We sell drones to inspection crews, fire services and search teams, and have them built by a contract manufacturer. The next one is a folding industrial quadcopter with a stabilised camera under its nose and a place beside it for a second payload. Plan on 20,000 a year, put together by a plant that has never seen our products, so wrong assembly should be hard.

One person takes it out of a car and gets it flying without tools. Arms, batteries, legs and camera are all handled by hand, often in gloves. It carries 2.7 kg of payload at no more than 9 kg take-off mass, and flies at least 0.7 hours with its standard camera. Crews start from a 1.6 m round landing pad, and everything has to stay inside that with the propellers turning. A 3 g landing at full mass mustn't break it. It works outdoors from -20 to 50 °C, in rain, to IP45.

The camera needs zoom, wide and thermal pictures plus a laser range. It holds the horizon, tilts from 30° up to 120° down, and turns right round without winding up its wiring. It must also be able to move freely while the aircraft stands on the ground. The aircraft should see obstacles on all six sides, know its heading from satellites rather than a compass alone, and show a beacon above and below. A battery failure mustn't bring it down: it still has to fly long enough to land.

The designer's answer:

**What the brief fixes**

At 9 kg the weight is 88 N, or 22 N a rotor. I ask for about twice that to hold against gusts: 47 N a rotor, 188 N in all. A 3 g landing on two skids gives 9 × 9.81 × 3 / 2 = 132 N a leg. The mass budget is 6.3 kg with batteries and 0.83 kg for the camera, so a full 2.7 kg payload just reaches 9 kg.

**Getting into the air and back into the car**

1. **Propellers of 533 mm.** Ideal hover power falls as diameter grows. Two packs hold 2 × 274 = 548 Wh, and at 750 W that lasts 0.73 h. A 380 mm propeller would need 1.4 times the power and give 0.52 h. A 610 mm one, with the layout scaled to suit, needs a 1.64 m circle. At 533 mm the aircraft sweeps about 1.43 m, and front and rear tips pass nearly 70 mm apart.

2. **Rotors under the arms.** With the rotors on top, the aerials would have to stand above or beside turning blades. Hung below, they leave the top of each motor pod free for a lamp and aerials. The rear pods carry a satellite antenna each, and the line between the two gives the heading.

3. **Direct-drive outrunners, 60 mm stators, 120 rpm/V.** At 47 N the ideal power is 436 W. With an assumed figure of merit of 0.65 it is 670 W, which at 4,700 rpm is 1.36 N·m. The motor gives 1.5 N·m peak, only a tenth more on an assumed figure, so a thrust stand has to confirm it. Hover at 9 kg takes about 0.64 N·m of its rated 0.8. At 0.08 N·m/A that is 8 A in hover and 17 A at full thrust, within the controllers' 10 A and 20 A.

4. **Hinge pins that lean 18°.** With upright pins, front and rear arms would fold into the same strip along the body. The lean lifts the outer ends of the front arms by about 290 × sin 18° = 90 mm and drops those of the rear arms by nearly as much, so the arms pass each other.

5. **A union nut locks each arm.** A latch on the 4 mm pin alone would leave play. The sleeve, M32 × 2, screws onto a tongue of the stub and pulls the two end faces together. Full thrust bends the joint with 47 N × 310 mm = 14.6 N·m, about 0.46 kN across the 32 mm face. The price is six turns an arm. An O-ring brakes the sleeve against vibration.

6. **Carbon tubes, 24 × 22 mm.** Where the front tube leaves its socket the stress is 47 × 266 / 399 mm³ = 31 MPa. Phase wires, lamp pair and coaxes run inside, with slack at the hinge and a rubber seal at each end.

**A body that is frame and radiator at once**

7. **Die-cast A380 chassis, 140 mm wide at the waist.** A filled-nylon frame would be lighter, but the controllers and the radio would then need a separate heat path. Here they lie against the chassis ceiling through thermal pads. The cast belly cover screws to the same four arm stubs and closes the chassis into a box.

8. **Two packs, one latch.** One large pack would leave nothing to land on. Each pack has its own board and a 60 A connector, and hover at 9 kg takes 750 × (9 / 7.13)^1.5 / 46.2 = 23 A. The packs slide in from the tail on either side of a spine. A quarter-turn latch holds both, with a sprung ball pressing each one home. Both sides take the same pack.

9. **Splayed legs with hand collars.** The 22 × 20 mm carbon legs lean out 25° and put the skids 376 mm apart. A landing bends the top of the tube with 132 N × 104 mm = 13.8 N·m, or 42 MPa. A keyed plug sets the skid's direction and a threaded collar holds it.

**A camera that hangs loose but can't fall**

10. **Three alike gearless motors.** Gears would add backlash to a stabilised picture. The pitch axis runs through the camera's centre of mass, so even 2 mm of imbalance asks only 0.9 × 9.81 × 0.002 = 0.018 N·m of the rated 0.08. A slip ring crosses the yaw axis. Roll and pitch wires go through hollow shafts.

11. **Two sprung ports.** Each hangs on three silicone dampers, with a loose pin through each to catch the port if rubber tears. The gimbal goes on with a quarter-turn bayonet whose lugs are unequal, so it fits one way only. A sprung pin keeps it there until its 16 mm knob is lifted, and a rubber cap closes the spare port.

12. **Height.** The pitch axis stands 80 mm above the ground, and the camera sweeps at most 62 mm as it tilts. With roll added, a corner of the camera or an end of its fork reaches about 69 mm down, which leaves 11 mm.

**How the pieces are made**

- **Aluminium A380, die-cast:** chassis, belly cover, hinges, leg sockets, motor and gimbal parts. They have draft, and their thin walls are about 1.3 to 2 mm. Bearing seats, threads and pilots are machined afterwards.
- **PC-ABS, moulded, mostly 1.8 mm:** top deck, nose and antenna housings. Slides form the side windows. Battery shells are a V0 grade.
- **PA6-GF30, moulded:** bulkhead, spine, motor mounts, sleeves, collars and blades. Blades are gated at the root so that the fibres lie along them.
- **Foam gaskets, die-cut:** the cover joints use 0.8 mm sheet squeezed to 0.5 mm, and hard pads or posts set the gap.
- **Turned steel:** motor and gimbal shafts, ground where bearings sit.
- **Bought:** tubes, bearings, motor windings and magnets, cells, cameras, radio, receiver and six vision modules.

**Order of assembly**

1. Screw the stubs into the chassis. Build each arm with its motor and pin it on.
2. Fit leg sockets, bulkhead and spine.
3. Fit controllers, radio, receiver, fan and the downward vision module from below, then the power board from the front and the flight controller from above.
4. Add the deck floor, the other vision modules and the top deck, then close the belly.
5. Hang the bracket and ports, fit the nose, and screw on the legs.
6. Build the gimbal, optics last, and twist it on.
7. Test motors and vision modules under power, then fit propellers, batteries and latch.

For service, four screws free the top deck; only the power button's lead still ties it to the body. Propellers come off without opening a motor.

**Check against the brief**

- **2.7 kg payload at 9 kg: missed.** The pieces add up to an estimated 7.78 kg with camera and wiring, against a budget of 7.13 kg. Full payload would mean about 9.6 kg, so at 9 kg it carries about 2.1 kg. The aluminium castings are the cause, and magnesium is the first remedy. It is about a third lighter, so losing the surplus 0.65 kg takes some 2 kg of castings; their weight has to be added up. Magnesium also needs more protection from rain and conducts less heat, so the temperatures of the controllers and the radio have to be checked on such a chassis.
- **0.7 h: missed at that mass.** Power rises by (7.78 / 7.13)^1.5 = 1.14, which gives about 0.64 h. On budget it would be 0.73 h, but only with the packs run flat: 0.7 h takes 525 of their 548 Wh. Unless hover proves to need less than 750 W, more mass must go or larger cells come in.
- **1.6 m pad:** met, 1.43 m.
- **Wrong assembly made hard:** missed for the propeller blades, the motor mounts and some plugs. The gimbal goes on one way only, and so do the arm stubs. With all screws on the middle line, any stub would fit any corner of the chassis either way up. So each stub's outer screw stands 2 mm to one side, and on left stubs 3.5 mm further in. At a wrong corner or upside down the outer holes miss each other by at least 3.5 mm, and the 4 mm screws don't go in. But left- and right-hand blades fit the same hubs, even upside down, and like plugs differ only by their labels, so they need clear marks and a check. Marks don't stop a mistake: blades, hubs and motors need keys that refuse the wrong hand and an upside-down blade, and like plugs keyed housings. A blade swings through 254° on its post, so its key has to go into the post itself; the shape, and the strength that it leaves, have to be worked out. Each arm tube has two peg holes, for a left and a right arm, and the motor mount fits either; in the wrong one the rotor is tilted by 42° in front or 30° behind, so tube, arm end and mount need keys too. Keys can't tell the leads of four like speed controllers apart, nor those of the vision modules, so a powered test before the blades go on must show that each motor obeys its own command and turns the right way, and that each module watches its own side.
- **No tools in the field:** met for arms, batteries, legs and camera. Use in gloves is to be tested for all four. The screw that lifts the camera's lock pin has a head only 3.8 mm across, too small to grip, so a knob 16 mm across and 9 mm long covers it. A gloved finger pushes on 16 × 9 = 144 mm² instead of 3.8 × 2 = 8 mm²; a trial has to show whether that is enough. Twenty-four turns of the sleeves are slow, and nothing holds a folded arm until it lies in its case, so a strap or clip still has to be added.
- **3 g landing:** to be tested. The tube is at 42 MPa, but the nylon tee and plug need a drop test.
- **IP45:** to be tested, above all at the meshed air openings.
- **-20 to 50 °C:** to be tested. I estimate the vision processor near 103 °C inside at 50 °C, with little to spare, so its heat sink may have to grow. The cells have heaters; how warm they get in flight at 50 °C has to be worked out.
- **Camera tilt:** met, 42.5° up to 132.5° down between stops. **Turning right round:** met, 320° each way over a slip ring. **Moving on the ground:** met on a hard, level surface, 11 mm clear at the worst mix of tilt and roll; long grass or stones use that up. **Holding the horizon:** to be tested; the roll axis has at least 60° each way.
- **Four sensors, six-sided sight, satellite heading, two beacons:** met, with zoom, wide, thermal and laser units, a vision module facing each way, two satellite antennas about 0.64 m apart, and a beacon in top deck and belly.
- **Second payload:** met for a narrow one. The camera's arm sweeps 104 mm round its port and the ports are 160 mm apart, so a payload that reaches more than about 55 mm from its own axis limits how far the camera can turn. How wide your payloads are is still to be asked; wider ones need ports further apart.
- **Flight on one pack:** to be tested. Hover at 9 kg takes 23 A of the connector's 60 A, but full thrust on one pack would exceed the connector's rating. When a pack drops out, the flight controller therefore holds the current of the other to 50 A, which its cells, fuse and switches must carry too. That leaves about (50 / 23)^(2/3) = 1.7 times the thrust of hover, against 188 / 88 = 2.1 with both packs; whether it is enough in gusts has to be tested. At 9 kg a full pack hovers for 274 / 1,064 = 0.26 h, but a fifth of its charge lasts only 3 minutes, so the charge at which a flight must end has to be set.
- **20,000 a year:** the processes suit it; not costed.
- **Other tight spots:** the speed controllers clear the walls behind the leg sockets by about 0.6 mm, so the tolerances of casting and board have to be added up, and the far side of the camera runs on a single bearing.

**Too heavy, and too easily built wrong**

The lighter castings and the keys for blades, hubs, motors, arm tubes and plugs aren't yet in the model that follows. Both hold up release, the keys first, since without them the aircraft can crash.

design.py (build123d, millimetres) builds the pieces and their assembly, and ends with product, the parts list, where each made piece names the folder of its shop programs. Its other words: bodies: what moves as one, the first standing still; joins: how the copies of a body hold; joints: a tree, each at 0 in the pose drawn; stops: copies that meet at the end of a range; couples: gears, screws, belts and cables; followers: pushed along until they touch; springs: their two ends; order: each copy with the way it comes from, and how far; show: about six seconds of the product at work; yearly: how many are made in a year; spec: the ratings, loads, sizes and flows of such a product; drives: what moves each axis; tools: tool points with their payload; balances: it walks, flies, swims or balances; harnesses: wires and cables with their ends, holds and runs, cut to length. Part 1 of 5:

FILE: design.py
"""Folding industrial quadcopter with a twin gimbal mount and a three-axis camera. x right, y forward, z up."""
from math import atan, cos, pi, radians, sin, tan

from build123d import *


DRAFT = 1
WALL = 1.8  # moulded covers
CAST_WALL = 2
GASKET, GASKET_T = 0.5, 0.8  # as squeezed and as cut
RUN_OUT = 3  # the relief at the end of a turned thread
STOCK = 0.4  # left on a cast face that is machined
GATE_SUNK = 0.6  # a gate on a face that seats lies on a flat

# Body
BELLY_Z, RIM_Z, CHASSIS_Z, FLOOR_Z, DECK_Z, TOP_Z = 243, 255, 286, 383, 385, 408
CEILING_Z = CHASSIS_Z - CAST_WALL
HALF_W, TAIL_Y, BULKHEAD_Y, SEAM_Y, NOSE_Y = 70, -122, 40, 70, 131
BELLY_CHAMFER, SIDE_SEAM_Y = 8, -25
HORN_W, HORN_END = 34, -12
RECESS_X, RECESS_HALF, RECESS_WALL, RIB_Y = 64, 16, 4, -12  # the seats of the leg sockets, and the rib that ties them together
DECK_PLAN = [(HALF_W, SEAM_Y), (HALF_W, -100), (58, -121), (22, -125)]
NOSE_ROWS = [(SEAM_Y + GASKET, 69.6, TOP_Z, 5), (92, 68.6, 404, 10), (130, 34, 394, 7)]  # y, half width, top, corner
SPINE_HALF = 5
BATTERY_IN, BATTERY_SEAM, BATTERY_OUT = 5.3, 41, 78
BATTERY_LOW, BATTERY_HIGH, BATTERY_BACK = 288, 378, -120.8
BATTERY_Z = (BATTERY_LOW + BATTERY_HIGH) / 2
CONTACT_X, PACK_BOARD_Y = 33, 26
LOUVRES, LOUVRE_PITCH = 12, 5.5
SCOOP_Y, SCOOP_HALF, SCOOP_DEPTH = (31, -28, -40), 34, 3.6  # the ribbed finger scoop in the side of a pack: its start, its step and the end of its bevel
LATCH_Y, LATCH_FLOOR, LATCH_SPACER = BATTERY_BACK, 3.8, 5
BACK_GROOVE, DETENT_R, DETENT_D, DETENT_H, DETENT_BALL = 0.9, 12, 5, 6, 4  # a sprung ball in each wing of the latch presses its pack home and clicks into the groove across its back
BUTTON_AT = (20, -88)
SIDE_EYES, END_EYES, FLAT_EYES, RANGER_EYES = 60, 47, 40, 5.6  # half the spacing of each pair of windows
DECK_EYE_Z, NOSE_EYE_Z, NOSE_EYE_Y, BROW_Y = 395.5, 379, 125, 135
PILOT_X, NOSE_RANGER_X = -8, 17
UP_EYE_Y, DOWN_EYE_Y, BEACON_OFF, FILL_X = -40, -98, 19, 22
WINDOW_D, WINDOW_CLEAR, SUNK, BEACON_D = 9, 7.4, -1.1, 14  # the glasses lie on a ledge under the skin
PILOT_WINDOW_D, PILOT_WINDOW_CLEAR = 15, 13.4  # clears the pilot camera's wide view

# Fixings and boards in the body
BELLY_SCREWS, BELLY_SEAT = [(56, -80), (56, 84), (14, -110)], BELLY_Z + 4.3
BRACKET_FEET, BRACKET_FOOT_D = [(56, 62), (24, 117)], (12, 9.6)
SPINE_SCREWS = [(0, -88), (0, 32)]
FLOOR_TABS = [(40, 47)]
DECK_SCREWS = [(50, -92), (50, 30)]
NOSE_HIGH, NOSE_LOW, NOSE_POST_Y = (61, 377), (39, 321), 112
SOCKET_SCREWS, SOCKET_SLANT, SOCKET_LEDGE = (261, 271.5), 15, RIM_Z + 2  # the screws slant so that a straight driver passes under the far rim
ESC_SIZE, ESC_AT, ESC_HOLES = (36, 54), [(41, 18), (-41, 18), (-41, -42), (41, -42)], [(14.5, 23.5), (-14.5, -23.5)]
BOARD_Z, ESC_PAD, ESC_PAD_Y = 280, (32, 20), 7
RADIO_Y, RECEIVER_Y, UNIT_HOLES = 14, -60, [(16, 19), (-16, -19)]
FAN_Y, FAN_H, FAN_HOLES, DUCT_D = 110, 7, [(12, 12), (-12, -12)], 29
POWER_Y, POWER_Z, POWER_SIZE, POWER_HOLES = 46.5, 338, (92, 66), [(42, 29), (42, -29)]
CORE_Y, CORE_Z, CORE_SIZE, CORE_HOLES = 66, 336, (110, 66), [(51, 29), (51, -29)]
VISION_HOLES = [(20, 16), (20, -16)]
IMU_Y = 15

# Arms
ARM_Z = 270
FRONT_ROTOR, FRONT_SWEEP, FRONT_LENGTH = (358, 291.5), 31, 310
REAR_ROTOR, REAR_SWEEP, REAR_LENGTH = (303.5, -298.5), -36, 276
FRONT_FOLD, REAR_FOLD, PIN_LEAN = 122, 111, 18  # the front arms fold above the rear ones
PIN_Y, KNUCKLE_R, LUG_HALF = 19.5, 4.5, 6.4
STUB_SIDE, STUB_LENGTH, STUB_DRAFT = 26.6, 48, 0.8
STUB_SCREWS = {1: [(-22.5, -2), (-42, 0)], -1: [(-26, -2), (-42, 0)]}  # of a right and a left stub; the outer one is off centre, so that each corner takes only its own stub, the right way up
TUBE_D, TUBE_START, TUBE_SHORT = 24, 22, 12
TUBE_PIN_X, TUBE_PEG_X, TUBE_HOLE = 31, -30, 3.1  # two set screws in the arm end and a peg in the motor mount hold and clock the tube
CLAMP_GAP = 0.2  # between the halves of a motor pod, so that its screws squeeze the tube
SLEEVE_START, SLEEVE_END, SLEEVE_THREAD, SLEEVE_PITCH, SLEEVE_TURNS = 8, 48, 32, 2, 6
SLEEVE_GROOVE_X, SLEEVE_GROOVE_W, SLEEVE_GROOVE_D = 15, 1.5, 36.8
POD_LEAN, POD_CANT = 4, 3
POD_HALF, POD_BACK, POD_SEAT = 17, -36, -23
POD_SEAM = [(4, 0), (16, POD_SEAT)]
POD_SCREWS = [(-29, 14.6), (-29, -14.6), (-16, 14.6), (-16, -14.6)]
FRONT_TOWER = [(POD_SEAT, -1, 32, 17.3, 9), (14, 4, 31.5, 16.6, 8.5), (24, 7, 31.3, 15.5, 7.5), (24.2, 7.5, 30.9, 15.1, 7.3), (37, 12, 30.7, 13, 5.5), (91, 16, 29.9, 11, 4)]  # z, from x, to x, half width, corner
REAR_TOWER = [(POD_SEAT, -1, 32, 17.3, 9), (14, 4, 31.5, 16.6, 8.5), (17, 9, 31.4, 16, 8), (27, 10, 31.2, 15.6, 7.7)]
CAP_X, CAP_Z, CAP_D, CAP_H, CAP_SCREWS = 23, 31, 50, 38, [(-2, 9), (-2, -9)]
LAMP_X, LAMP_W, LAMP_H = 26.5, 12, 32
AERIAL_X, AERIAL_Y, LEAD_X, LEAD_SLOT = 21.5, 6, 14.5, (5.8, 9.6)

# Rotor drive: a 6009 outrunner hanging under its mount
MOTOR_D, STATOR_D, SLOTS, POLES = 66, 60, 24, 28
MOTOR_CIRCLE, HUB_CIRCLE = 27, 20
STATOR_Z, BELL_Z, HUB_Z, PILOT_Z, PILOT_D = -33, -46, -52, -55, 13
STATOR_SEAT, RING_SEAT, RING_SEAT_TOP, PILOT_FIT = 19.96, 63.56, -42.7, 12.97  # turned true to the shaft; bell and propeller are balanced as assemblies
RIM_GROOVES, RIM_GROOVE = (BELL_Z + 2.3, BELL_Z - 2.3), (0.7, 0.3)  # on either side of the seam under the magnet ring: heights; width and depth
BEARING_Z, BEARING_SEAT, SHAFT_D, SHAFT_SEAT = (-30, -46), 15.02, 5.993, 5.97  # shaft 6 g5; all rings slide into place and are bonded, the inner ones under a preload
PIVOT_R, PIVOT_D, ROOT_Z, ROOT_H, PLATE_Z = 24, 10, -62, 8, -66.5
PROP_R, PROP_PITCH = 266.5, 254
BLADE_ROWS = [(31, 18, 7.6), (39, 24, 7.4), (48, 34, 6.3), (58, 43, 5.2), (70, 49, 4.6), (85, 51, 4.1), (105, 49, 3.6), (130, 45, 3.1), (160, 39, 2.6), (190, 33, 2.2), (218, 27, 1.8), (240, 21, 1.5), (256, 15, 1.3), (PROP_R, 7, 1.1)]  # radius, chord, thickness
CONING, BLADE_SWING = 5, (-123, 131)
BLADE_HEADINGS = (86, -11, -7, 7)

# Landing gear; lengths along the leg count from the skid
SKID_X, SKID_Z, SKID_D, SKID_LENGTH = 188, 12.5, 20, 322
LEG_D, SPLAY, LEG_START, LEG_END, SOCKET_MOUTH = 22, 25, 13, 247, 250
COLLAR_TOP, COLLAR_GAP, COLLAR_THREAD, COLLAR_PITCH = 262, 0.8, 27, 1.5
COLLAR_STEP = SOCKET_MOUTH - 0.8  # clear of the socket, so that the collar bears on the plug's flange
LEG_KEY = 4  # a notch in each end of the tube clocks plug and tee
PLUG_FLANGE = 25

# Gimbal mount
PORT_X, PORT_Y, PORT_Z = 80, 128, 210
DAMPERS, DAMPER_Z, DAMPER_LEAN, DAMPER_LENGTH, EYE_T = [(0, 64), (27, -92), (-27, -92)], 197, 25, 22, 3
BRACKET_Z = 233

# Gimbal
YAW, PITCH = 110, -51
YAW_Z, ROLL_BACK, ROLL_DROP, YOKE_HALF = 176, 78, 96, 55
PITCH_X = 7.5  # the pitch axis runs through the camera's centre of mass, this far ahead of its middle and of the yaw axis
DRIVE_D, DRIVE_H, DRIVE_SEAT, DRIVE_CIRCLE = 31, 20, 28, 18  # one motor serves all three axes
CRANK = [(-8, -0.2), (-42, -0.2), (-96, -40), (-96, 30 - ROLL_DROP), (-102.5, 17 - ROLL_DROP), (-102.5, 7 - ROLL_DROP), (-79, 7 - ROLL_DROP), (-79, -46.5), (-24.5, -6.5), (-8, -6.5)]
CRANK_HALF, CRANK_SCREWS = 11, [(-40.7, -3.8), (-92.2, -42), (-92.2, -64)]
YOKE_H, YOKE_T, YOKE_SCREWS = 11, 11, [(-22, 62.4), (3.6 - ROLL_BACK, 36)]
CAMERA_BACK, CAMERA_FRONT, BEZEL_FRONT, CAMERA_W, CAMERA_H = -46, 44, 52, 86.2, 67
BEZEL_SCREWS = [(36.5, 27), (36.5, -27)]
ZOOM_AT, THERMAL_AT, WIDE_AT, LASER_AT = (-16, -2), (23, 13), (15, -22), (29, -13)
ZOOM_SCREWS = [(-27, 27), (-3, 27), (-27, -27), (-3, -27)]
SENSOR_SCREWS = {THERMAL_AT: [(23, 27), (15, -1)], WIDE_AT: [(14, -13)], LASER_AT: [(32, -0.5)]}
IMAGE_SCREWS = [(-26, 12), (-26, -16), (-3, -19.6)]  # hold the image processor on the zoom camera's back

ADD, CUT, KEEP, ASIDE = Mode.ADD, Mode.SUBTRACT, Mode.INTERSECT, Mode.PRIVATE
ALONG_X = Plane.YZ  # sketch in (y, z)
ALONG_Y = Plane(origin=(0, 0, 0), x_dir=(-1, 0, 0), z_dir=(0, 1, 0))  # sketch in (-x, z)
SIDE_VIEW = Plane.XZ  # sketch in (x, z), heights toward -y
CENTRE = [(0, 0)]


# ---------------------------------------------------------------- sketches and features

def rect(x0, x1, y0, y1):
    return [(x0, y0), (x1, y0), (x1, y1), (x0, y1)]


def about(x, y, w, h):
    return rect(x - w / 2, x + w / 2, y - h / 2, y + h / 2)


def octagon(x0, x1, y0, y1, c, back=None):
    b = back or c
    return [(x0 + b, y0), (x1 - c, y0), (x1, y0 + c), (x1, y1 - c), (x1 - c, y1), (x0 + b, y1), (x0, y1 - b), (x0, y0 + b)]


def both(points):
    """The points and their mirror images across the second axis."""
    return [*points, *((-x, y) for x, y in reversed(points))]


def circle_of(d, count, start=45):
    return [(d / 2 * cos(radians(start + 360 * k / count)), d / 2 * sin(radians(start + 360 * k / count))) for k in range(count)]


def slope(degrees):
    return tan(radians(degrees))


def turning(points):
    return 1 if sum(a[0] * b[1] - b[0] * a[1] for a, b in zip(points, [*points[1:], points[0]])) > 0 else -1


def inset(points, by):
    """A polygon with each side moved inward."""
    moved, by = [], by * turning(points)
    for k, p in enumerate(points):
        a, b = (Vector(p) - Vector(points[k - 1])).normalized(), (Vector(points[(k + 1) % len(points)]) - Vector(p)).normalized()
        mitre = (a + b) * (by / (1 + a.dot(b)))
        moved.append((p[0] - mitre.Y, p[1] + mitre.X))
    return moved


def rounded(points, r=0, z=0):
    """The lines and arcs of a polygon with its corners rounded by r (one radius, or one for each corner)."""
    order = turning(points)
    corners, radii = [Vector(*p, z) for p in points][::order], (r if isinstance(r, list) else [r] * len(points))[::order]
    turns = []
    for k, (p, radius) in enumerate(zip(corners, radii)):
        a, b = (corners[k - 1] - p).normalized(), (corners[(k + 1) % len(corners)] - p).normalized()
        half = radians(a.get_angle(b)) / 2
        turns.append([p + a * (radius / tan(half)), p + (a + b).normalized() * (radius / sin(half) - radius), p + b * (radius / tan(half))] if radius else [p])
    edges = []
    for turn, following in zip(turns, [*turns[1:], turns[0]]):
        edges += [Edge.make_three_point_arc(*turn)] if len(turn) > 1 else []
        edges.append(Edge.make_line(turn[-1], following[0]))
    return edges


def outline(points, r=0, z=0):
    return Face(Wire(rounded(points, r, z)))


def feature(solids, mode):
    if mode != ASIDE:
        add(solids, mode=mode)
    return solids


def pad(points, z0, z1, r=0, draft=DRAFT, on=Plane.XY, mode=ADD):
    """Extrudes a rounded polygon from z0 to z1; it narrows on the way by the draft."""
    if not draft:
        return feature(on.location * extrude(outline(points, r, z0), amount=z1 - z0, dir=(0, 0, 1), mode=ASIDE).solid(), mode)
    by = abs(z1 - z0) * slope(draft)
    convex = [turning([points[k - 1], p, points[(k + 1) % len(points)]]) * turning(points) for k, p in enumerate(points)]
    return feature(on.location * ruled([rounded(points, r, z0), rounded(inset(points, by), [max(r - by * c, 0.2) if r else 0 for c in convex], z1)]), mode)


def ruled(sketches):
    """A ruled loft, edge to edge, whose flat sides are true planes."""
    sides = [Shell.make_loft([Wire([a]), Wire([b])], ruled=True).face() for low, high in zip(sketches, sketches[1:]) for a, b in zip(low, high)]
    faces = [Face(f.outer_wire()) if f.geom_type != GeomType.PLANE and f.is_planar else f for f in sides]
    return Solid(Shell([Face(Wire(sketches[0])), *faces, Face(Wire(sketches[-1]))])).fix()


def slab(sketch, z0, z1, r=0, on=Plane.XY, mode=ADD):
    return pad(sketch, z0, z1, r, 0, on, mode)


def spin(profile, spots=CENTRE, r=0, on=Plane.XY, mode=ADD, arc=360):
    """Revolves a (radius, height) profile about each spot."""
    solid = revolve(Plane.XZ * outline(profile, r), Axis.Z, arc, mode=ASIDE).solid()
    return feature([on.location * Pos(x, y) * Rot(0, 0, -arc / 2) * solid for x, y in spots], mode)


def peg(spots, d, z0, z1, draft=DRAFT, on=Plane.XY, mode=ADD):
    return spin([(0, z0), (d / 2, z0), (d / 2 - abs(z1 - z0) * slope(draft), z1), (0, z1)], spots, on=on, mode=mode)


def bore(spots, d, z0, z1, draft=0, on=Plane.XY):
    return peg(spots, d, z0, z1, draft, on, CUT)


def ring(outside, inside, z0, z1, spots=CENTRE, on=Plane.XY, mode=ADD):
    return spin(rect(inside / 2, outside / 2, z0, z1), spots, on=on, mode=mode)


def faceted(levels, r=0, on=Plane.XY, mode=ADD):
    """A ruled loft through (height, polygon) levels, the polygons' corners rounded by r."""
    return feature(on.location * ruled([rounded(points, r, z) for z, points in levels]), mode)


def strip(a, b, width):
    """The outline of a bar from a to b."""
    n = (Vector(b) - Vector(a)).normalized() * (width / 2)
    return [(p[0] + s * n.Y, p[1] - s * n.X) for p, s in ((a, 1), (b, 1), (b, -1), (a, -1))]


# ---------------------------------------------------------------- skeleton

class Arm:
    """The frames of one arm: X runs outward along it."""

    def __init__(self, number, name, side, front, hand):
        (x, y), sweep, self.length = (FRONT_ROTOR, FRONT_SWEEP, FRONT_LENGTH) if front else (REAR_ROTOR, REAR_SWEEP, REAR_LENGTH)
        self.number, self.name, self.side, self.front, self.hand = number, name, side, front, hand
        heading = sweep if side > 0 else 180 - sweep
        self.tip = Pos(side * x, y, ARM_Z) * Rot(0, 0, heading)
        self.root = self.tip * Pos(-self.length, 0, 0)
        self.stub = self.root * Rot(180 if (side > 0) == front else 0, 0, 0)
        self.hinge = self.stub * Rot(-side * PIN_LEAN, 0, 0)
        self.pod = self.tip * Rot(POD_CANT * side * (1 if front else -1), 0, 0) * TUBE_IN_POD.inverse()
        self.rotor = self.pod * Rot(0, 0, BLADE_HEADINGS[number - 1] - heading)
        self.blades = [self.rotor * Rot(0, 0, turn) * Pos(PIVOT_R, 0, ROOT_Z) for turn in (0, 180)]
        self.esc = Pos(*ESC_AT[number - 1], BOARD_Z) * Rot(0, 0, 0 if front else 180) * Rot(0, 180, 0)


CLAMP_MIDDLE = (POD_BACK - TUBE_SHORT) / 2
TUBE_IN_POD = Pos(CLAMP_MIDDLE, 0, 0) * Rot(0, POD_LEAN, 0) * Pos(-CLAMP_MIDDLE, 0, 0)
ARMS = [Arm(1, "front right", 1, True, 1), Arm(2, "front left", -1, True, -1), Arm(3, "rear left", -1, False, 1), Arm(4, "rear right", 1, False, -1)]
SIDES = [Location(), Rot(0, 0, 180)]
LEG = Pos(SKID_X, 0, SKID_Z) * Rot(0, -SPLAY, 0)
SOCKET_WALL = Pos(RECESS_X, 0, RIM_Z) * Rot(0, -DRAFT, 0) * Pos(0, 0, -RIM_Z) * ALONG_X.location
PORTS = [Pos(side * PORT_X, PORT_Y, 0) for side in (1, -1)]
YAW_FRAME = PORTS[0] * Pos(0, 0, YAW_Z) * Rot(0, 0, 90 + YAW)
ROLL_FRAME = YAW_FRAME * Pos(PITCH_X, 0, -ROLL_DROP)
CAMERA = ROLL_FRAME * Rot(0, -PITCH, 0) * Pos(-PITCH_X, 0, 0)
DAMPER_FRAMES = [Pos(x, y, DAMPER_Z) * Rot(-DAMPER_LEAN if y > 0 else DAMPER_LEAN, 0, 0) for x, y in DAMPERS]


def spot(frame, x=0, y=0, z=0):
    return [round(v, 4) for v in (frame * Pos(x, y, z)).position]


def way(frame, x=0, y=0, z=0):
    return [round(v, 6) for v in ((frame * Pos(x, y, z)).position - frame.position).normalized()]


# ---------------------------------------------------------------- body

def recess(wall, clear=0):
    return [(wall, RECESS_HALF + clear), (RECESS_X - clear, RECESS_HALF + clear), (RECESS_X - clear, -RECESS_HALF - clear), (wall, -RECESS_HALF - clear)]


def chassis_plan(clear=0):
    """A rectangle with a horn for each arm and a recess for each leg."""
    def horn(arm, edge, axis, wall):
        corner, along = spot(arm.root, HORN_END, edge * HORN_W / 2), way(arm.root, 1)
        back = (wall - corner[axis]) / along[axis]
        return [(corner[0] + back * along[0], corner[1] + back * along[1]), (corner[0], corner[1])][::edge]
    front, rear = ARMS[0], ARMS[3]
    return both(horn(front, 1, 1, NOSE_Y) + horn(front, -1, 0, HALF_W) + recess(HALF_W, clear) + horn(rear, 1, 0, HALF_W) + horn(rear, -1, 1, TAIL_Y))


def guide_ribs(z0, z1):
    """Two ribs a side, between which the ridge of a battery runs."""
    add([pad(about(side * x, (BATTERY_BACK + BULKHEAD_Y) / 2 + 2, 1.6, 136), z0, z1, draft=2, mode=ASIDE) for side in (1, -1) for x in (BATTERY_SEAM - 3.1, BATTERY_SEAM + 1.1)])


def board_bosses():
    return [tuple(spot(arm.esc, *p)[:2]) for arm in ARMS for p in ESC_HOLES] + [(x, y0 + y) for y0 in (RADIO_Y, RECEIVER_Y) for x, y in UNIT_HOLES]


DOWN_BOSSES, DOWN_Z = both([(26, DOWN_EYE_Y)]), 254
FAN_BOSSES = [(x, FAN_Y + y) for x, y in FAN_HOLES]
STUB_OPENING = both([(STUB_SIDE / 2 + 0.6, -20), (STUB_SIDE / 2 + 0.1, 8), (STUB_SIDE / 2 - 4.9, 13.2)])
HORN_SEAL_X, HORN_SEAL_T = -17.8, 2
STUB_SPOTS = [tuple(spot(arm.stub, x, y)[:2]) for arm in ARMS for x, y in STUB_SCREWS[arm.side]]
STUB_SEAT = [(-49, -6.2), (-30, -9), (HORN_SEAL_X + 0.2, -9), (HORN_SEAL_X + 0.2, 9), (-30, 9), (-49, 6.2)]  # on the belly cover; wider round the outer screw
HEAT_LANDS = [*(tuple(spot(arm.esc, 0, ESC_PAD_Y)[:2]) for arm in ARMS), (0, RADIO_Y)]
SOCKET_AXES = [SOCKET_WALL * Pos(0, z) * Rot(-SOCKET_SLANT, 0, 0) for z in SOCKET_SCREWS]  # z runs along each screw, from the socket's foot outward
SOCKET_HEAD = -3.6


def chassis_threads():
    """Tapped holes: mouth, direction, size, depth."""
    up, down = (0, 0, 1), (0, 0, -1)
    return ([((x, y, BELLY_SEAT), up, 2.5, 7) for x, y in both(BELLY_SCREWS)] + [((x, y, BELLY_Z), up, 3, 8) for x, y in both(BRACKET_FEET)]
            + [((x, y, CHASSIS_Z), down, 3, 7) for x, y in both(BRACKET_FEET[:1])] + [((x, y, DOWN_Z), up, 2.5, 6) for x, y in DOWN_BOSSES]
            + [((x, y, BOARD_Z), up, 2.5, None) for x, y in board_bosses() + FAN_BOSSES]
            + [((x, NOSE_POST_Y, z), (0, -1, 0), 2.5, None) for x, z in both([NOSE_LOW])])


def tapped(holes, through=7.5):
    """Threads at their major diameter; a blind one is drilled 2 deeper."""
    cutters = []
    for at, along, d, depth in holes:
        core = 0.41 * d
        profile = [(0, -1), (d / 2, -1), (d / 2, depth), (core, depth), (core, depth + 1.4), (0, depth + 2)] if depth else rect(0, d / 2, -1, through)
        cutters += spin(profile, on=Plane(origin=at, z_dir=along), mode=ASIDE)
    add(cutters, mode=CUT)


def stub_root(on, mode):
    return pad(about(0, 0, STUB_SIDE, STUB_SIDE), 0, -STUB_LENGTH, 9, STUB_DRAFT, Plane(on * ALONG_X.location), mode)


def make_chassis(machined=True):
    plan = chassis_plan()
    with BuildPart() as part:
        pad(plan, RIM_Z, CHASSIS_Z, 2.5)
        chamfer(part.edges().group_by(Axis.Z)[-1], 0.8)
        pad(inset(plan, CAST_WALL - 0.2), RIM_Z - 1, CEILING_Z, 1.5, 1.5, mode=CUT)
        for arm in ARMS:  # seat and opening for each stub
            root = Plane(arm.root * Pos(0, 0, -ARM_Z))
            pad(rect(-STUB_LENGTH + 1, HORN_SEAL_X - 0.2, -6, 6), CEILING_Z + 0.5, CEILING_Z - 1.9, 1, 3, root)
            stub_root(arm.root, CUT)
            slab(STUB_OPENING, HORN_END - 3.5, HORN_END + 1, on=Plane(arm.root * ALONG_X.location), mode=CUT)
        back, lean = RECESS_X - RECESS_WALL, (CEILING_Z + 0.5 - RIM_Z) * slope(DRAFT)
        for side in (1, -1):  # the walls behind the leg sockets
            pad(rect(side * (back - lean), side * (RECESS_X - 1), -RECESS_HALF, RECESS_HALF), CEILING_Z + 0.5, RIM_Z, 1)
            pad(about(side * RECESS_X, 0, 3, 2 * RECESS_HALF + 2), RIM_Z, SOCKET_LEDGE)  # the ledge on which the socket's foot stands
        for side in SIDES:  # the seam behind each leg socket
            faceted([(z, about(HALF_W - (z - RIM_Z) * slope(DRAFT), SIDE_SEAM_Y * way(side, 1)[0], 0.8, width)) for z, width in ((RIM_Z + 1, 0.6), (CHASSIS_Z + 1, 1.4))], on=Plane(side), mode=CUT)
        for x, y in both(BELLY_SCREWS[:2]):  # ribs tie the belly's posts to the walls
            pad(strip((x, y), (x / abs(x) * (HALF_W - 1), y), 2.8), CEILING_Z + 0.5, RIM_Z + 1)
        add(pad(about(0, RIB_Y, 2 * back + 3, 3), CEILING_Z + 0.5, RIM_Z + 1, draft=0.8, mode=ASIDE) - slab(both([(back, RIM_Z), (back - 2, 260), (45, 268)]), RIB_Y - 3, RIB_Y + 3, on=ALONG_Y, mode=ASIDE))
        peg(both(BELLY_SCREWS), 7, CEILING_Z + 0.5, BELLY_SEAT)
        peg(both(BRACKET_FEET), 7.4, CEILING_Z + 0.5, BELLY_Z, 0.8)
        peg(DOWN_BOSSES, 6.6, CEILING_Z + 0.5, DOWN_Z)
        peg(board_bosses() + FAN_BOSSES, 6, CEILING_Z + 0.5, BOARD_Z, 3)
        for x, y in HEAT_LANDS:  # lands that take the heat of the speed controllers and the radio
            pad(inset(about(x, y, *ESC_PAD), -0.6), CEILING_Z + 0.5, CEILING_Z - 1, 1, 3)
        peg([(0, FAN_Y)], DUCT_D + 2, CEILING_Z + 0.5, BOARD_Z, 3)  # the collar on which the fan lies
        for x, z in both([NOSE_LOW]):  # posts for the nose
            pad(about(x, NOSE_POST_Y - 2.6, 8, 6.4), CHASSIS_Z - 0.5, z + 4, 1.5)
        guide_ribs(CHASSIS_Z - 0.5, BATTERY_LOW)
        pad(rect(-44, 44, 45.4, 90), CEILING_Z - 1, CHASSIS_Z + 1, 6, 3, mode=CUT)  # cable way
        bore([(0, FAN_Y)], 27, BOARD_Z - 0.2, CHASSIS_Z + 1, 3)
        if machined:
            tapped(chassis_threads())
            for on in (Plane(side * axis * Pos(0, 0, SOCKET_HEAD)) for side in SIDES for axis in SOCKET_AXES):
                spin([(0, -2), (5.4, -2), (1.7, 1.7), (1.7, 5), (0, 5)], on=on, mode=CUT)
            bore(SPINE_SCREWS, 2.6, CEILING_Z - 1, CHASSIS_Z + 1)
            spin([(0, 280), (2.25, 280), (2.25, CHASSIS_Z - 2.25), (4.6, CHASSIS_Z + 0.1), (0, CHASSIS_Z + 0.1)], STUB_SPOTS, mode=CUT)
    return part.part


def eye(spots, skin, on=Plane.XY, flare=13, glass=WINDOW_D, opening=WINDOW_CLEAR):
    """Seats for windows, flared toward the skin."""
    r, clear = glass / 2 + 0.1, opening / 2
    spin([(0, skin - 3.5), (clear, skin - 3.5), (clear, skin + SUNK), (r, skin + SUNK), (r, skin - 0.4), (flare / 2, skin + 0.1), (flare / 2 + 0.3, skin + 1.5), (0, skin + 1.5)], spots, on=on, mode=CUT)


def flat_eyes(on):
    """The windows that look straight up or down; the plane lies on the skin."""
    eye(both([(FLAT_EYES, 0), (FILL_X, BEACON_OFF)]), 0, on)
    eye(both([(RANGER_EYES, 0)]), 0, on, 9.8)
    bore([(0, BEACON_OFF)], BEACON_D + 0.1, 1, -3, on=on)


UP_SKIN, DOWN_SKIN = Pos(0, UP_EYE_Y, TOP_Z), Pos(0, DOWN_EYE_Y, BELLY_Z) * Rot(0, 180, 0)
VENTS, VENT_SIZE = both([(34, -52)]), (30, 14)
PORT_LEADS = both([(34, 66)])
FLANGE_Z, DUCT_TOP = RIM_Z - GASKET - WALL, BOARD_Z - FAN_H - GASKET
EXHAUST = [(-7.6, 13), (-3.8, 18), (0, 19), (3.8, 18), (7.6, 13)]  # the slots under the fan's duct: x, length


def make_belly_cover():
    """Closes the chassis to a box, and ties the undersides of the four stubs together."""
    plan, top = chassis_plan(0.3), RIM_Z - GASKET
    tub = rect(-HALF_W + 0.6, HALF_W - 0.6, TAIL_Y + 0.6, NOSE_Y - 0.6)
    notches = lambda clear, r: [pad(recess(90, clear), BELLY_Z - 1, top + 2, r, on=Plane(side), mode=ASIDE) for side in SIDES]  # so that it passes the leg sockets
    within = faceted([(BELLY_Z + 0.5, inset(tub, BELLY_CHAMFER + 0.3)), (FLANGE_Z + 0.4, inset(tub, 1))], 9, mode=ASIDE) + slab(plan, FLANGE_Z + 0.2, BOARD_Z, mode=ASIDE)
    with BuildPart() as part:
        pad(plan, top, top - WALL, 2.5, 5)
        add(faceted([(BELLY_Z, inset(tub, BELLY_CHAMFER)), (top - 1, tub)], 9, mode=ASIDE) - notches(0.9, 2.8))
        add(faceted([(BELLY_Z + WALL, inset(tub, BELLY_CHAMFER + 0.9)), (top - 1, inset(tub, 2.3)), (top + 1, inset(tub, 2.2))], 7, mode=ASIDE) - notches(0.9 + WALL, 4.6), mode=CUT)
        peg(both(BELLY_SCREWS), 8.4, BELLY_Z + 1, BELLY_SEAT, 2)
        for arm in ARMS:  # a seat for each stub
            add(pad(STUB_SEAT, BELLY_Z, RIM_Z + 3, 5, 2, Plane(arm.root * Pos(0, 0, -ARM_Z)), ASIDE) & within)
            slab(about(0, 0, 100, 20), 0, 5, on=Plane(arm.root * Pos(0, 0, -STUB_SIDE / 2) * Rot(0, STUB_DRAFT, 0)), mode=CUT)
        bore(STUB_SPOTS, 9, BELLY_Z - 0.1, FLANGE_Z, 2)
        bore(STUB_SPOTS, 4.7, FLANGE_Z - 0.1, RIM_Z + 3, 2)
        add(peg([(0, FAN_Y)], DUCT_D + 0.8, BELLY_Z, DUCT_TOP, 0.8, mode=ASIDE)[0] & within)  # the duct that takes the fan's air out
        bore([(0, FAN_Y)], DUCT_D - 3, DUCT_TOP + 0.1, BELLY_Z + WALL, 1.5)
        add([pad(about(x, FAN_Y, 2.4, length), BELLY_Z - 0.1, BELLY_Z + 2, 1, 3, mode=ASIDE) for x, length in EXHAUST], mode=CUT)
        peg(both([(FLAT_EYES, 0), (FILL_X, BEACON_OFF), (RANGER_EYES, 0)]), 12.6, -1, -WALL - 0.5, 5, Plane(DOWN_SKIN))  # backs the windows' ledges
        bore(both(BELLY_SCREWS), 5.4, BELLY_Z - 1, BELLY_Z + 2.6, 2)
        bore(both(BELLY_SCREWS), 3.1, BELLY_Z, BELLY_Z + 5)
        bore(both(BRACKET_FEET), 7, BELLY_Z - 1, BELLY_Z + 3)
        bore(PORT_LEADS, 8, BELLY_Z - 1, BELLY_Z + 2)
        flat_eyes(Plane(DOWN_SKIN))
        for x, y in VENTS:
            pad(about(x, y, *VENT_SIZE), BELLY_Z - 0.1, BELLY_Z + 2, 2, mode=CUT)
        for x in (24, -24):  # shallow accessory grooves
            pad(about(x, 4, 5, 70), BELLY_Z - 0.1, BELLY_Z + 0.5, 2, 10, mode=CUT)
    return part.part


def make_vent_grille():
    with BuildPart() as part:
        pad(inset(about(0, 0, *VENT_SIZE), 0.06), 0, WALL, 2)
        pad(inset(about(0, 0, *VENT_SIZE), -1.2), 0, -1, 3, 5)
        add([pad(about(3.2 * k, 0, 1.8, 10), -1.1, 2, draft=2, mode=ASIDE) for k in range(-3, 4)], mode=CUT)
    return part.part


GASKET_W = 3.2


def frame_gasket(plan, r):
    with BuildPart() as part:
        slab(plan, 0, GASKET_T, r)
        slab(inset(plan, GASKET_W), 0, GASKET_T, 1, mode=CUT)
    return part.part


def make_belly_gasket():
    return frame_gasket(chassis_plan(), 2.5)


def make_duct_gasket():
    with BuildPart() as part:
        slab(about(0, 0, 30, 30), 0, GASKET_T, 2.5)
        bore(CENTRE, DUCT_D - 4, 0, GASKET_T)
        add([slab(rect(DUCT_D / 2, 25, -12, 12), 0, GASKET_T, on=Plane(Rot(0, 0, turn)), mode=ASIDE) for turn in (45, 225)], mode=CUT)  # clears the fan's screws
    return part.part


FLANK = [(62, BULKHEAD_Y), (NOSE_ROWS[0][1], SEAM_Y)]
SILL_Z = CHASSIS_Z + GASKET
PLUG_GASKET_T, PLUG_RIM_Y = 3, POWER_Y - 2.15


def make_sill_gasket():
    return frame_gasket(both(FLANK + [(half, y) for y, half, top, corner in NOSE_ROWS[1:]]), 1)


def make_bulkhead_gasket():
    with BuildPart() as part:
        slab(both(FLANK), 0, GASKET_T)
        slab(both([(59, BULKHEAD_Y + 3.8), (66, SEAM_Y + 1)]), 0, GASKET_T, mode=CUT)
    return part.part


def make_plug_gasket():
    with BuildPart() as part:
        slab(about(0, 0, 19, 43), 0, PLUG_GASKET_T, 4)
        slab(about(0, 0, 14, 38), 0, PLUG_GASKET_T, 1, mode=CUT)
    return part.part


def make_deck_gasket():
    plan = both(DECK_PLAN)
    with BuildPart() as part:
        slab(plan, 0, GASKET_T, 1)
        slab(inset(deck_plan(), 3.2), 0, GASKET_T, 1, mode=CUT)
    return part.part


def nose_section(half, top, corner, wall=0):
    return both([(half - wall, CHASSIS_Z - 10 - wall), (half - wall, top - corner - 0.4 * wall), (half - corner - 0.4 * wall, top - wall)])


def make_nose_gasket():
    with BuildPart() as part:
        slab(nose_section(*NOSE_ROWS[0][1:]), 0, GASKET_T, 3)
        slab(nose_section(*NOSE_ROWS[0][1:], 3.2), 0, GASKET_T, 1, mode=CUT)
        slab(rect(-80, 80, 260, SILL_Z), 0, GASKET_T, mode=CUT)
    return part.part


def make_nose_shell():
    def hull(wall):
        rows = [(y + dy, nose_section(half - dx, top, corner, wall)) for (y, half, top, corner), dy, dx in zip(NOSE_ROWS, (-wall, -0.4 * wall, -wall), (0, 0, -0.55 * wall))]
        return faceted(rows, 4 - wall, ALONG_Y, ASIDE)
    pods, brow = both([(END_EYES, NOSE_EYE_Z)]), about(0, NOSE_EYE_Z, 54, 26)
    with BuildPart() as part:
        add(hull(0))
        spin([(0, 96), (12.5, 96), (10, NOSE_EYE_Y - 1.5), (8.5, NOSE_EYE_Y), (0, NOSE_EYE_Y)], pods, on=ALONG_Y)
        pad(brow, 129, BROW_Y, 7, 8, ALONG_Y)
        for screws, y in ((NOSE_HIGH, 103), (NOSE_LOW, 127)):  # the skin swells round the screw wells
            spin([(0, y - 13), (7, y - 13), (5.6, y - 1), (4.6, y), (0, y)], both([screws]), on=ALONG_Y)
        add(hull(WALL), mode=CUT)
        bore(pods, 21.6, 94, NOSE_EYE_Y - WALL, 5.4, ALONG_Y)
        pad(inset(brow, WALL - 0.3), 127, BROW_Y - WALL, 5.5, 7, ALONG_Y, CUT)
        for screws, seat in ((both([NOSE_HIGH]), SEAM_Y), (both([NOSE_LOW]), NOSE_POST_Y)):  # screw wells
            wells = spin([(0, seat), (3.9, seat), (4.9, seat + 60), (0, seat + 60)], screws, on=ALONG_Y, mode=ASIDE)
            add([well & hull(WALL / 2) for well in wells])
            spin([(0, seat - 1), (1.45, seat - 1), (1.45, seat + 2), (2.6, seat + 2), (3.6, seat + 60), (0, seat + 60)], screws, on=ALONG_Y, mode=CUT)
        eye(pods, NOSE_EYE_Y, ALONG_Y)
        eye([(-PILOT_X, NOSE_EYE_Z)], BROW_Y, ALONG_Y, 19, PILOT_WINDOW_D, PILOT_WINDOW_CLEAR)
        eye([(-NOSE_RANGER_X, NOSE_EYE_Z + z) for z in (RANGER_EYES, -RANGER_EYES)], BROW_Y, ALONG_Y, 9.8)
        slab(rect(-80, 80, 60, 140), 260, SILL_Z, mode=CUT)
    return part.part


def deck_plan():
    """The deck's outline, run on past its open front."""
    return both([(HALF_W, SEAM_Y + 20), *DECK_PLAN[1:]])


SIDE_SKIN = HALF_W - 0.2
DECK_SEAT = TOP_Z - 4  # the deck is screwed from above onto posts of its floor
REAR_SKINS = [(END_EYES, 122.1, 13), (RANGER_EYES, 124.8, 9.8)]  # x, distance behind the middle, flare


def make_top_deck():
    plan, low = deck_plan(), DECK_Z + GASKET
    with BuildPart() as part:
        faceted([(low, plan), (TOP_Z - 5, inset(plan, 0.4)), (TOP_Z - 1.2, inset(plan, 3.2)), (TOP_Z, inset(plan, 7))], 8)
        faceted([(low - 1, inset(plan, WALL)), (TOP_Z - 5.6, inset(plan, WALL + 0.4)), (TOP_Z - 2.8, inset(plan, 4.3)), (TOP_Z - WALL, inset(plan, 7.4))], 6.5, mode=CUT)
        slab(rect(-80, 80, SEAM_Y, 100), 380, 410, mode=CUT)
        peg(both(DECK_SCREWS), 8, TOP_Z - 1, DECK_SEAT)
        bore(both(DECK_SCREWS), 4.8, TOP_Z + 0.1, DECK_SEAT + WALL, 2)
        bore(both(DECK_SCREWS), 2.5, DECK_SEAT - 1, TOP_Z)
        for x, skin, flare in REAR_SKINS[:1]:  # the wall is thicker behind the windows that it meets at a slant
            add([pad(about(side * x, 1.9 - skin, 11, 2), TOP_Z - 4.6, DECK_EYE_Z - 6, mode=ASIDE) for side in (1, -1)])
        for side in SIDES:
            on = Plane(side * ALONG_X.location)
            eye(both([(SIDE_EYES, DECK_EYE_Z)]), SIDE_SKIN, on)
            eye(both([(RANGER_EYES, DECK_EYE_Z)]), SIDE_SKIN, on, 9.8)
        for x, skin, flare in REAR_SKINS:
            eye(both([(x, DECK_EYE_Z)]), skin, SIDE_VIEW, flare)
        flat_eyes(Plane(UP_SKIN))
        bore([BUTTON_AT], 10.2, TOP_Z + 1, TOP_Z - 3)
    return part.part


SIDE_FEET, REAR_FEET, FRONT_FEET, UP_FEET = [(52, 50), (52, -50)], [(28, -104)], [(16, 86)], [(26, UP_EYE_Y)]  # of the vision modules
FOOT_Z, UP_Z = DECK_Z + 5, TOP_Z - 11


def make_deck_floor():
    with BuildPart() as part:
        pad(both([(24, 93), (24, SEAM_Y), *DECK_PLAN]), DECK_Z, FLOOR_Z, 1)
        guide_ribs(FLOOR_Z + 0.5, BATTERY_HIGH + 0.4)
        feet = both(SIDE_FEET + REAR_FEET + FRONT_FEET)
        peg(feet, 5.2, DECK_Z - 0.5, FOOT_Z)
        bore(feet, 1.8, FOOT_Z + 1, DECK_Z - 0.7)
        peg(both(UP_FEET), 5.4, DECK_Z - 0.5, UP_Z)
        bore(both(UP_FEET), 1.8, UP_Z + 1, UP_Z - 7)
        for y in (-72, -5):  # stiffening ribs
            pad(about(0, y, 84, 1.4), DECK_Z - 0.5, DECK_Z + 3)
        peg(both(DECK_SCREWS), 5.6, DECK_Z - 0.5, DECK_SEAT, 0.7)
        bore(both(DECK_SCREWS), 1.8, DECK_SEAT + 1, DECK_SEAT - 9)
        bore(both(FLOOR_TABS) + SPINE_SCREWS, 2.6, FLOOR_Z - 1, DECK_Z + 1)
    return part.part


SPINE_GATE_Z = 355
INLET_X, INLET_Z = 20.5, 379.7  # the cooling air comes in above the batteries and by the belly's grilles, and leaves by the fan's duct


def make_bulkhead():
    top = FLOOR_Z - GASKET
    with BuildPart() as part:
        slab(both(FLANK), SILL_Z, top)
        slab(both([(60.4, BULKHEAD_Y + 2), (67.8, SEAM_Y + 1)]), CHASSIS_Z - 1, FLOOR_Z + 1, mode=CUT)
        for side in (1, -1):
            pad(about(side * 64, CHASSIS_Z, 32, 5.4), BULKHEAD_Y + 1, 67, 0, 0.6, ALONG_Y)  # foot
            pad(about(side * FLOOR_TABS[0][0], FLOOR_Z, 8, 9.4), BULKHEAD_Y + 1, 51, on=ALONG_Y)
            pad(about(side * (NOSE_HIGH[0] + 5), NOSE_HIGH[1], 16, 5.6), BULKHEAD_Y + 1, SEAM_Y, 1, 0.6, ALONG_Y)
            pad(about(side * CONTACT_X, BATTERY_Z, 20, 44), BULKHEAD_Y + 1, PLUG_RIM_Y, 2, on=ALONG_Y)
            pad(about(side * CONTACT_X, BATTERY_Z, 15, 39), BULKHEAD_Y - 0.1, PLUG_RIM_Y + 0.1, 1, 2, ALONG_Y, CUT)
        slab(both(FLANK), SILL_Z, top, mode=KEEP)
        peg(both(BRACKET_FEET[:1]), 6.6, SILL_Z, CHASSIS_Z)  # these pads set the gaskets' squeeze
        peg(both(FLOOR_TABS), 5.5, top - 0.1, FLOOR_Z)
        pad(about(0, SPINE_GATE_Z, 5, 9), BULKHEAD_Y - 0.1, BULKHEAD_Y + 0.6, 1, 10, ALONG_Y, CUT)  # clears the spine's gate
        bore(both([NOSE_HIGH]), 1.8, SEAM_Y + 1, SEAM_Y - 10, on=ALONG_Y)
        for holes, z0, y in ((POWER_HOLES, POWER_Z, POWER_Y), (CORE_HOLES, CORE_Z, CORE_Y)):
            spots = [(x, z0 + z) for x, z in both(holes)]
            peg(spots, 5.6, BULKHEAD_Y + 1, y, 0.7, ALONG_Y)
            bore(spots, 1.8, y + 1, max(y - 9, BULKHEAD_Y + 1), on=ALONG_Y)
        add([pad(about(side * (INLET_X + x), INLET_Z, 12.5, 3), BULKHEAD_Y - 0.1, BULKHEAD_Y + 2.1, 0, 3, ALONG_Y, ASIDE) for side in (1, -1) for x in (-7, 7)], mode=CUT)
        bore(both(BRACKET_FEET[:1]), 3.4, CHASSIS_Z - 1, CHASSIS_Z + 3)
        bore(both(FLOOR_TABS), 1.8, FLOOR_Z - 5, FLOOR_Z + 1)
    return part.part


LATCH = Pos(0, LATCH_Y, BATTERY_Z) * SIDE_VIEW.location


def make_spine():
    edges = (LATCH_Y, SPINE_SCREWS[0][1], -48, -8, SPINE_SCREWS[1][1], BULKHEAD_Y + 4)
    with BuildPart() as part:
        slab(both([(SPINE_HALF, BULKHEAD_Y), (SPINE_HALF, LATCH_Y + 0.9), (SPINE_HALF - 1.8, LATCH_Y)]), CHASSIS_Z, FLOOR_Z)  # the latch's balls ride up its bevels
        pockets = [rect(a + (2.3 if a == LATCH_Y else 0.7), b - 0.7, z0, z1) for a, b in zip(edges, edges[1:]) for z0, z1 in ((CHASSIS_Z + 2, BATTERY_Z - 0.7), (BATTERY_Z + 0.7, FLOOR_Z - 2))]
        add([pad(p, side * (SPINE_HALF + 0.1), side, 1.5, 1.5, ALONG_X, ASIDE) for p in pockets for side in (1, -1)], mode=CUT)
        for z, inward in ((CHASSIS_Z, 1), (FLOOR_Z, -1)):
            peg(SPINE_SCREWS, 5.4, z + inward, z + inward * 10, 0)
            bore(SPINE_SCREWS, 1.8, z - inward, z + inward * 8.5)
        slab(about(BULKHEAD_Y, BATTERY_Z, 1.6, 10), -6, 6, on=ALONG_X, mode=CUT)  # clears the bulkhead's gate
        on = Plane(LATCH)
        peg(CENTRE, 7.4, -1, -9, 0, on)
        bore(CENTRE, 3.5, 1, -4, on=on)
        bore(CENTRE, 2.8, 0, -7.5, on=on)
        for turn in (-45, 135):  # stops of the latch
            spin(rect(2.6, 4.9, -1, 1.4), on=Plane(LATCH * Rot(0, 0, turn)), arc=45)
    return part.part


def latch_sweeps(mode, over=0):
    """The room in which the spine's stops run."""
    return [spin(rect(2.1 - over, 6 + over, -1, 1.6 + over), on=Plane(Rot(0, 0, side * 90)), mode=mode, arc=135)[0] for side in (1, -1)]


def make_battery_latch():
    with BuildPart() as part:
        pad(both([(6, 5.1), (18, 3.8), (18, -3.8), (6, -5.1)]), 0, 8, 2, 2)
        bore(CENTRE, 4.3, -1, 8)
        bore(CENTRE, 6.6, 9, LATCH_FLOOR, 1)
        bore(both([(DETENT_R, 0)]), DETENT_D, -1, DETENT_H + 0.1)
        for side in (1, -1):
            pad(about(side * 6.8, 0, 2.4, 3.6), -0.1, DETENT_H, 0.8, mode=CUT)
        latch_sweeps(CUT)
    return part.part


# A battery's pieces are drawn about the middle of its height, so that the pack fits either side.
PACK_SIDE = rect(BATTERY_BACK, BULKHEAD_Y, BATTERY_LOW - BATTERY_Z, BATTERY_HIGH - BATTERY_Z)
PACK_ROOM = [(max(y, BATTERY_BACK + BACK_GROOVE), z) for y, z in PACK_SIDE]  # the back wall is thicker by its groove
PACK_WALL, PACK_LIP, PACK_DRAFT = 1.6, 1, 0.7
PACK_SOCKET, SOCKET_GASKET_T = about(CONTACT_X, 0, 14, 38), 3
SOCKET_NOTCH = inset(PACK_SOCKET, -2.2)


def pack_back(x):
    """The y of a pack's back, which has draft from the seam."""
    return BATTERY_BACK + abs(x - BATTERY_SEAM) * slope(PACK_DRAFT)


def back_groove(x0, x1):
    half = (BACK_GROOVE + 0.5) * slope(60)
    faceted([(x, [(pack_back(x) + BACK_GROOVE, 0), (pack_back(x) - 0.5, half), (pack_back(x) - 0.5, -half)]) for x in (x0, x1)], on=ALONG_X, mode=CUT)


def make_battery_tray():
    half = BATTERY_HIGH - BATTERY_Z
    with BuildPart() as part:
        pad(PACK_SIDE, BATTERY_SEAM, BATTERY_IN, 4, PACK_DRAFT, ALONG_X)
        fillet(part.edges().group_by(Axis.X)[0], 1.5)
        pad(rect(BATTERY_BACK + 8, BULKHEAD_Y - 6, -half - 1.6, half + 1.6), BATTERY_SEAM, BATTERY_SEAM - 2, 1, 2, ALONG_X)  # guide ridges
        pad(inset(PACK_ROOM, PACK_WALL / 2 + 0.05), BATTERY_SEAM - 0.1, BATTERY_SEAM + PACK_LIP, 3.2, 2, ALONG_X)  # locates the cover for welding
        pad(inset(PACK_ROOM, PACK_WALL), BATTERY_SEAM + 2, BATTERY_IN + PACK_WALL, 2.4, PACK_DRAFT, ALONG_X, CUT)
        for z in (half - 4, 4 - half):  # ribs that hold the board
            for y in (PACK_BOARD_Y - 0.8, PACK_BOARD_Y + 2.4):
                pad(about(y, z, 1.5, 5.6), BATTERY_IN + 1, 24, 0, 0.6, ALONG_X)
        pad(about(BULKHEAD_Y, 0, 8, 2 * SOCKET_NOTCH[2][1] + 0.3), BATTERY_SEAM + 2, SOCKET_NOTCH[0][0], 0, PACK_DRAFT, ALONG_X, CUT)
        back_groove(BATTERY_IN - 1, BATTERY_SEAM)
    return part.part


def make_battery_cover():
    def levels(side, wall, start):
        side = inset(side, wall)
        return [(start, side), (BATTERY_OUT - 7 - 0.4 * wall, inset(side, 0.4)), (BATTERY_OUT - wall, inset(side, 7.4 - 0.6 * wall))]

    def scoop(wall):
        rows = ((start + wall, 0.1), (step - 0.7 * wall, SCOOP_DEPTH), (step - 0.7 * wall - 0.8, 1.2), (end - wall, 0.1))
        return faceted([(y, [(-BATTERY_OUT - 1, s * (SCOOP_HALF + wall + 1)) for s in (1, -1)] + [(deep + wall - BATTERY_OUT, s * (SCOOP_HALF + wall + 0.8 - 0.2 * (deep + wall))) for s in (-1, 1)]) for y, deep in rows], on=ALONG_Y, mode=ASIDE)
    start, step, end = SCOOP_Y
    floor = Plane(origin=(BATTERY_OUT - SCOOP_DEPTH, step, 0), x_dir=(SCOOP_DEPTH - 0.1, start - step, 0), z_dir=(start - step, 0.1 - SCOOP_DEPTH, 0))
    with BuildPart() as part:
        add(faceted(levels(PACK_SIDE, 0, BATTERY_SEAM), 4, ALONG_X, ASIDE) - scoop(0))
        add(faceted(levels(PACK_ROOM, PACK_WALL, BATTERY_SEAM - 0.1), 2.4, ALONG_X, ASIDE) - scoop(PACK_WALL), mode=CUT)
        pad(inset(PACK_ROOM, PACK_WALL / 2 - 0.05), BATTERY_SEAM - 0.1, BATTERY_SEAM + PACK_LIP + 0.1, 3.2, 2, ALONG_X, CUT)
        pad(about(BULKHEAD_Y, 0, 8, 2 * SOCKET_NOTCH[2][1] + 0.3), BATTERY_SEAM - 2, SOCKET_NOTCH[2][0], 0, PACK_DRAFT, ALONG_X, CUT)
        add([pad(about(30, (k - (LOUVRES - 1) / 2) * LOUVRE_PITCH, 54, 2.6), 0.1, -0.55, 1, 20, floor, ASIDE) for k in range(LOUVRES)], mode=CUT)
        back_groove(BATTERY_SEAM, BATTERY_OUT)
    return part.part


def make_socket_gasket():
    """Fills the notch round a pack's socket, and stands proud of it against the bulkhead."""
    with BuildPart() as part:
        slab(inset(SOCKET_NOTCH, -0.5), 0, SOCKET_GASKET_T, 0.5)
        slab(inset(PACK_SOCKET, 0.4), 0, SOCKET_GASKET_T, 0.6, mode=CUT)
    return part.part

def make_beacon_lens():
    r = BEACON_D / 2
    with BuildPart() as part:
        with BuildSketch(Plane.XZ):
            with BuildLine():
                Polyline((r + 1.05, 0.8), (r + 1.1, 0), (r, 0), (r - 0.03, -WALL), (r - 1.3, -WALL), (r - 1.4, -0.4))
                TangentArc((0, 1), (r - 1.4, -0.4), tangent=(1, 0))
                Line((0, 1), (0, 2.8))
                TangentArc((0, 2.8), (r + 1.05, 0.8), tangent=(1, 0))
            make_face()
        revolve(axis=Axis.Z)
    return part.part


# ---------------------------------------------------------------- landing gear

SOCKET_TAP = 7.5


def make_leg_socket(machined=True):
    leg, across_leg, wall = Plane(LEG), Plane(LEG * ALONG_X.location), Plane(SOCKET_WALL)
    r, shoulder, half = COLLAR_THREAD / 2, COLLAR_TOP + COLLAR_GAP, RECESS_HALF - 0.2
    relief = [(r, shoulder - RUN_OUT), (r - 1.1, shoulder - RUN_OUT), (r - 1.1, shoulder)] if machined else [(r, shoulder)]
    with BuildPart() as part:
        pad(rect(-half, half, shoulder + 1, 297), 0, 18, on=across_leg)  # the foot that fills the chassis' recess
        slab(rect(-20, 20, RIM_Z - 5, CEILING_Z), -20, HALF_W - RECESS_X, on=wall, mode=KEEP)
        pad(rect(-half, half, shoulder + 1, 295), 0, -18, on=across_leg)
        spin([(0, SOCKET_MOUTH), (12.7, SOCKET_MOUTH), (r, SOCKET_MOUTH + 0.8), *relief, (15.5, shoulder), (15.5, 288), (13, 292), (0, 293)], on=leg)
        slab(rect(-half - 0.1, half + 0.1, 0, 50), -220, -300, 2.6, Plane(SOCKET_WALL * SIDE_VIEW.location), KEEP)
        for side in (1, -1):
            add(pad(rect(side * 3, side * 12, 267.5, 289.5), -14, 14, 2, 0.7, across_leg, ASIDE) & slab(rect(-30, 12.7, -12.7, 12.7), 255, 295, 12.6, leg, ASIDE), mode=CUT)
        add(slab(rect(-20, 20, RIM_Z - 15, SOCKET_LEDGE), -1, 1.8, on=wall, mode=ASIDE) & slab(about(0, 0, 60, 60), shoulder, 300, on=leg, mode=ASIDE), mode=CUT)  # stands on the chassis' ledge
        pad(about(0, 0, 14.2, 18.2), SOCKET_MOUTH - 0.1, SOCKET_MOUTH + 15, 5, 1.5, leg, CUT)
        if machined:
            tapped([(spot(axis), way(axis, z=1), 3, SOCKET_TAP) for axis in SOCKET_AXES])
    return part.part


def make_leg_plug():
    with BuildPart() as part:
        peg(CENTRE, LEG_D - 2.1, LEG_END, LEG_END - 24, 0.5)
        peg(CENTRE, PLUG_FLANGE, LEG_END, SOCKET_MOUTH)
        pad(rect(PLUG_FLANGE / 2 - GATE_SUNK, PLUG_FLANGE, -8, 8), LEG_END, SOCKET_MOUTH + 1, draft=-DRAFT, mode=CUT)
        pad(about(0, 0, LEG_KEY - 0.1, LEG_D - 0.5), LEG_END, LEG_END - LEG_KEY + 0.5)
        pad(about(0, 0, 14, 18), SOCKET_MOUTH, SOCKET_MOUTH + 14, 5, 1.5)
        bore(CENTRE, 15, LEG_END - 25, LEG_END - 0.5, 1)
        pad(about(0, 0, 8, 11), LEG_END - 1, SOCKET_MOUTH + 11.5, 3, mode=CUT)
    return part.part


def make_leg_collar(machined=True):
    nut = [(COLLAR_THREAD / 2 + dr, z) for dr, z in ((0, COLLAR_TOP), (0, COLLAR_STEP + RUN_OUT), (0.2, COLLAR_STEP + RUN_OUT), (0.2, COLLAR_STEP))] if machined else [(12.8, COLLAR_TOP)]
    with BuildPart() as part:
        spin([(11.3, 232), (13.2, 232), (13.6, 243), (15.3, 248.4), (15.5, COLLAR_TOP), *nut, (12.65, COLLAR_STEP), (12.6, LEG_END), (11.15, LEG_END)])
        for side in (1, -1):  # wings
            for face in (2.1, -2.1):
                pad(about(side * 18.2, 238.7, 12, 12.6), 0, face, 1.5, 8, ALONG_X)
    return part.part


def make_skid_tee():
    with BuildPart() as part:
        spin([(0, -19), (11.6, -19), (12.3, -13), (12.3, 13), (11.6, 19), (0, 19)], on=ALONG_Y)
        spin([(0, 0), (11.5, 0), (12.9, 12.6), (12.6, 36), (0, 36)])
        spin([(0, -20), (10.25, -20), (10.04, 0), (10.25, 20), (0, 20)], on=ALONG_Y, mode=CUT)
        add(peg(CENTRE, LEG_D + 0.55, 37, 8, 0.55, mode=ASIDE)[0] - peg(CENTRE, 2 * LEG_START - 0.2, -20, 20, 0, ALONG_Y, ASIDE)[0], mode=CUT)
        add([pad(about(0, side * (LEG_D / 2 - 0.8), LEG_KEY - 0.1, 3), LEG_START - 1, LEG_START + LEG_KEY - 0.5, mode=ASIDE) for side in (1, -1)])
    return part.part


def make_skid_cap():
    grooves = [p for z in (5, 9) for p in ((12.5, z - 0.8), (11.7, z - 0.4), (11.7, z + 0.4), (12.5, z + 0.8))]
    with BuildPart() as part:
        spin([(0, 0), (10.5, 0.3), (12.5, 2), *grooves, (12.5, 13), (11.6, 22), (SKID_D / 2 - 0.3, 22), (SKID_D / 2 - 0.3, 3), (0, 3)])
    return part.part


def tube(d, length, wall=1):
    with BuildPart() as part:
        ring(d, d - 2 * wall, 0, length)
    return part.part


def make_leg_tube():
    with BuildPart() as part:
        ring(LEG_D, LEG_D - 2, 0, LEG_END - LEG_START)
        for z in (0, LEG_END - LEG_START):
            slab(about(0, 0, LEG_KEY, 2 * LEG_D), z - LEG_KEY, z + LEG_KEY, mode=CUT)
    return part.part


# ---------------------------------------------------------------- arms

STUB_WAY, SEAL_T, SEAL_HOLE, SEAL_SQUEEZE = about(0, 0, 22.6, 15), 4, 6, 1
# The sleeve is a union nut: it screws onto the stub's tongue, and its floor presses the arm end against the stub
TONGUE_LENGTH, TONGUE_R = 20, 12.9
TONGUE_BED = [(-0.5, -4.8), (TONGUE_LENGTH + 1, -6), (TONGUE_LENGTH + 1, -60), (-0.5, -60)]
THREAD_START, RELIEF_D, END_D, END_LENGTH = SLEEVE_START + 0.5, 29.2, 29.7, 44
RING_X, RING_GROOVE_W, RING_GROOVE_D = 39, 2, 27.4  # an O-ring 27 x 1.5 brakes the sleeve, so that it neither shakes loose nor slides away
BUSH_FLANGE = 0.75
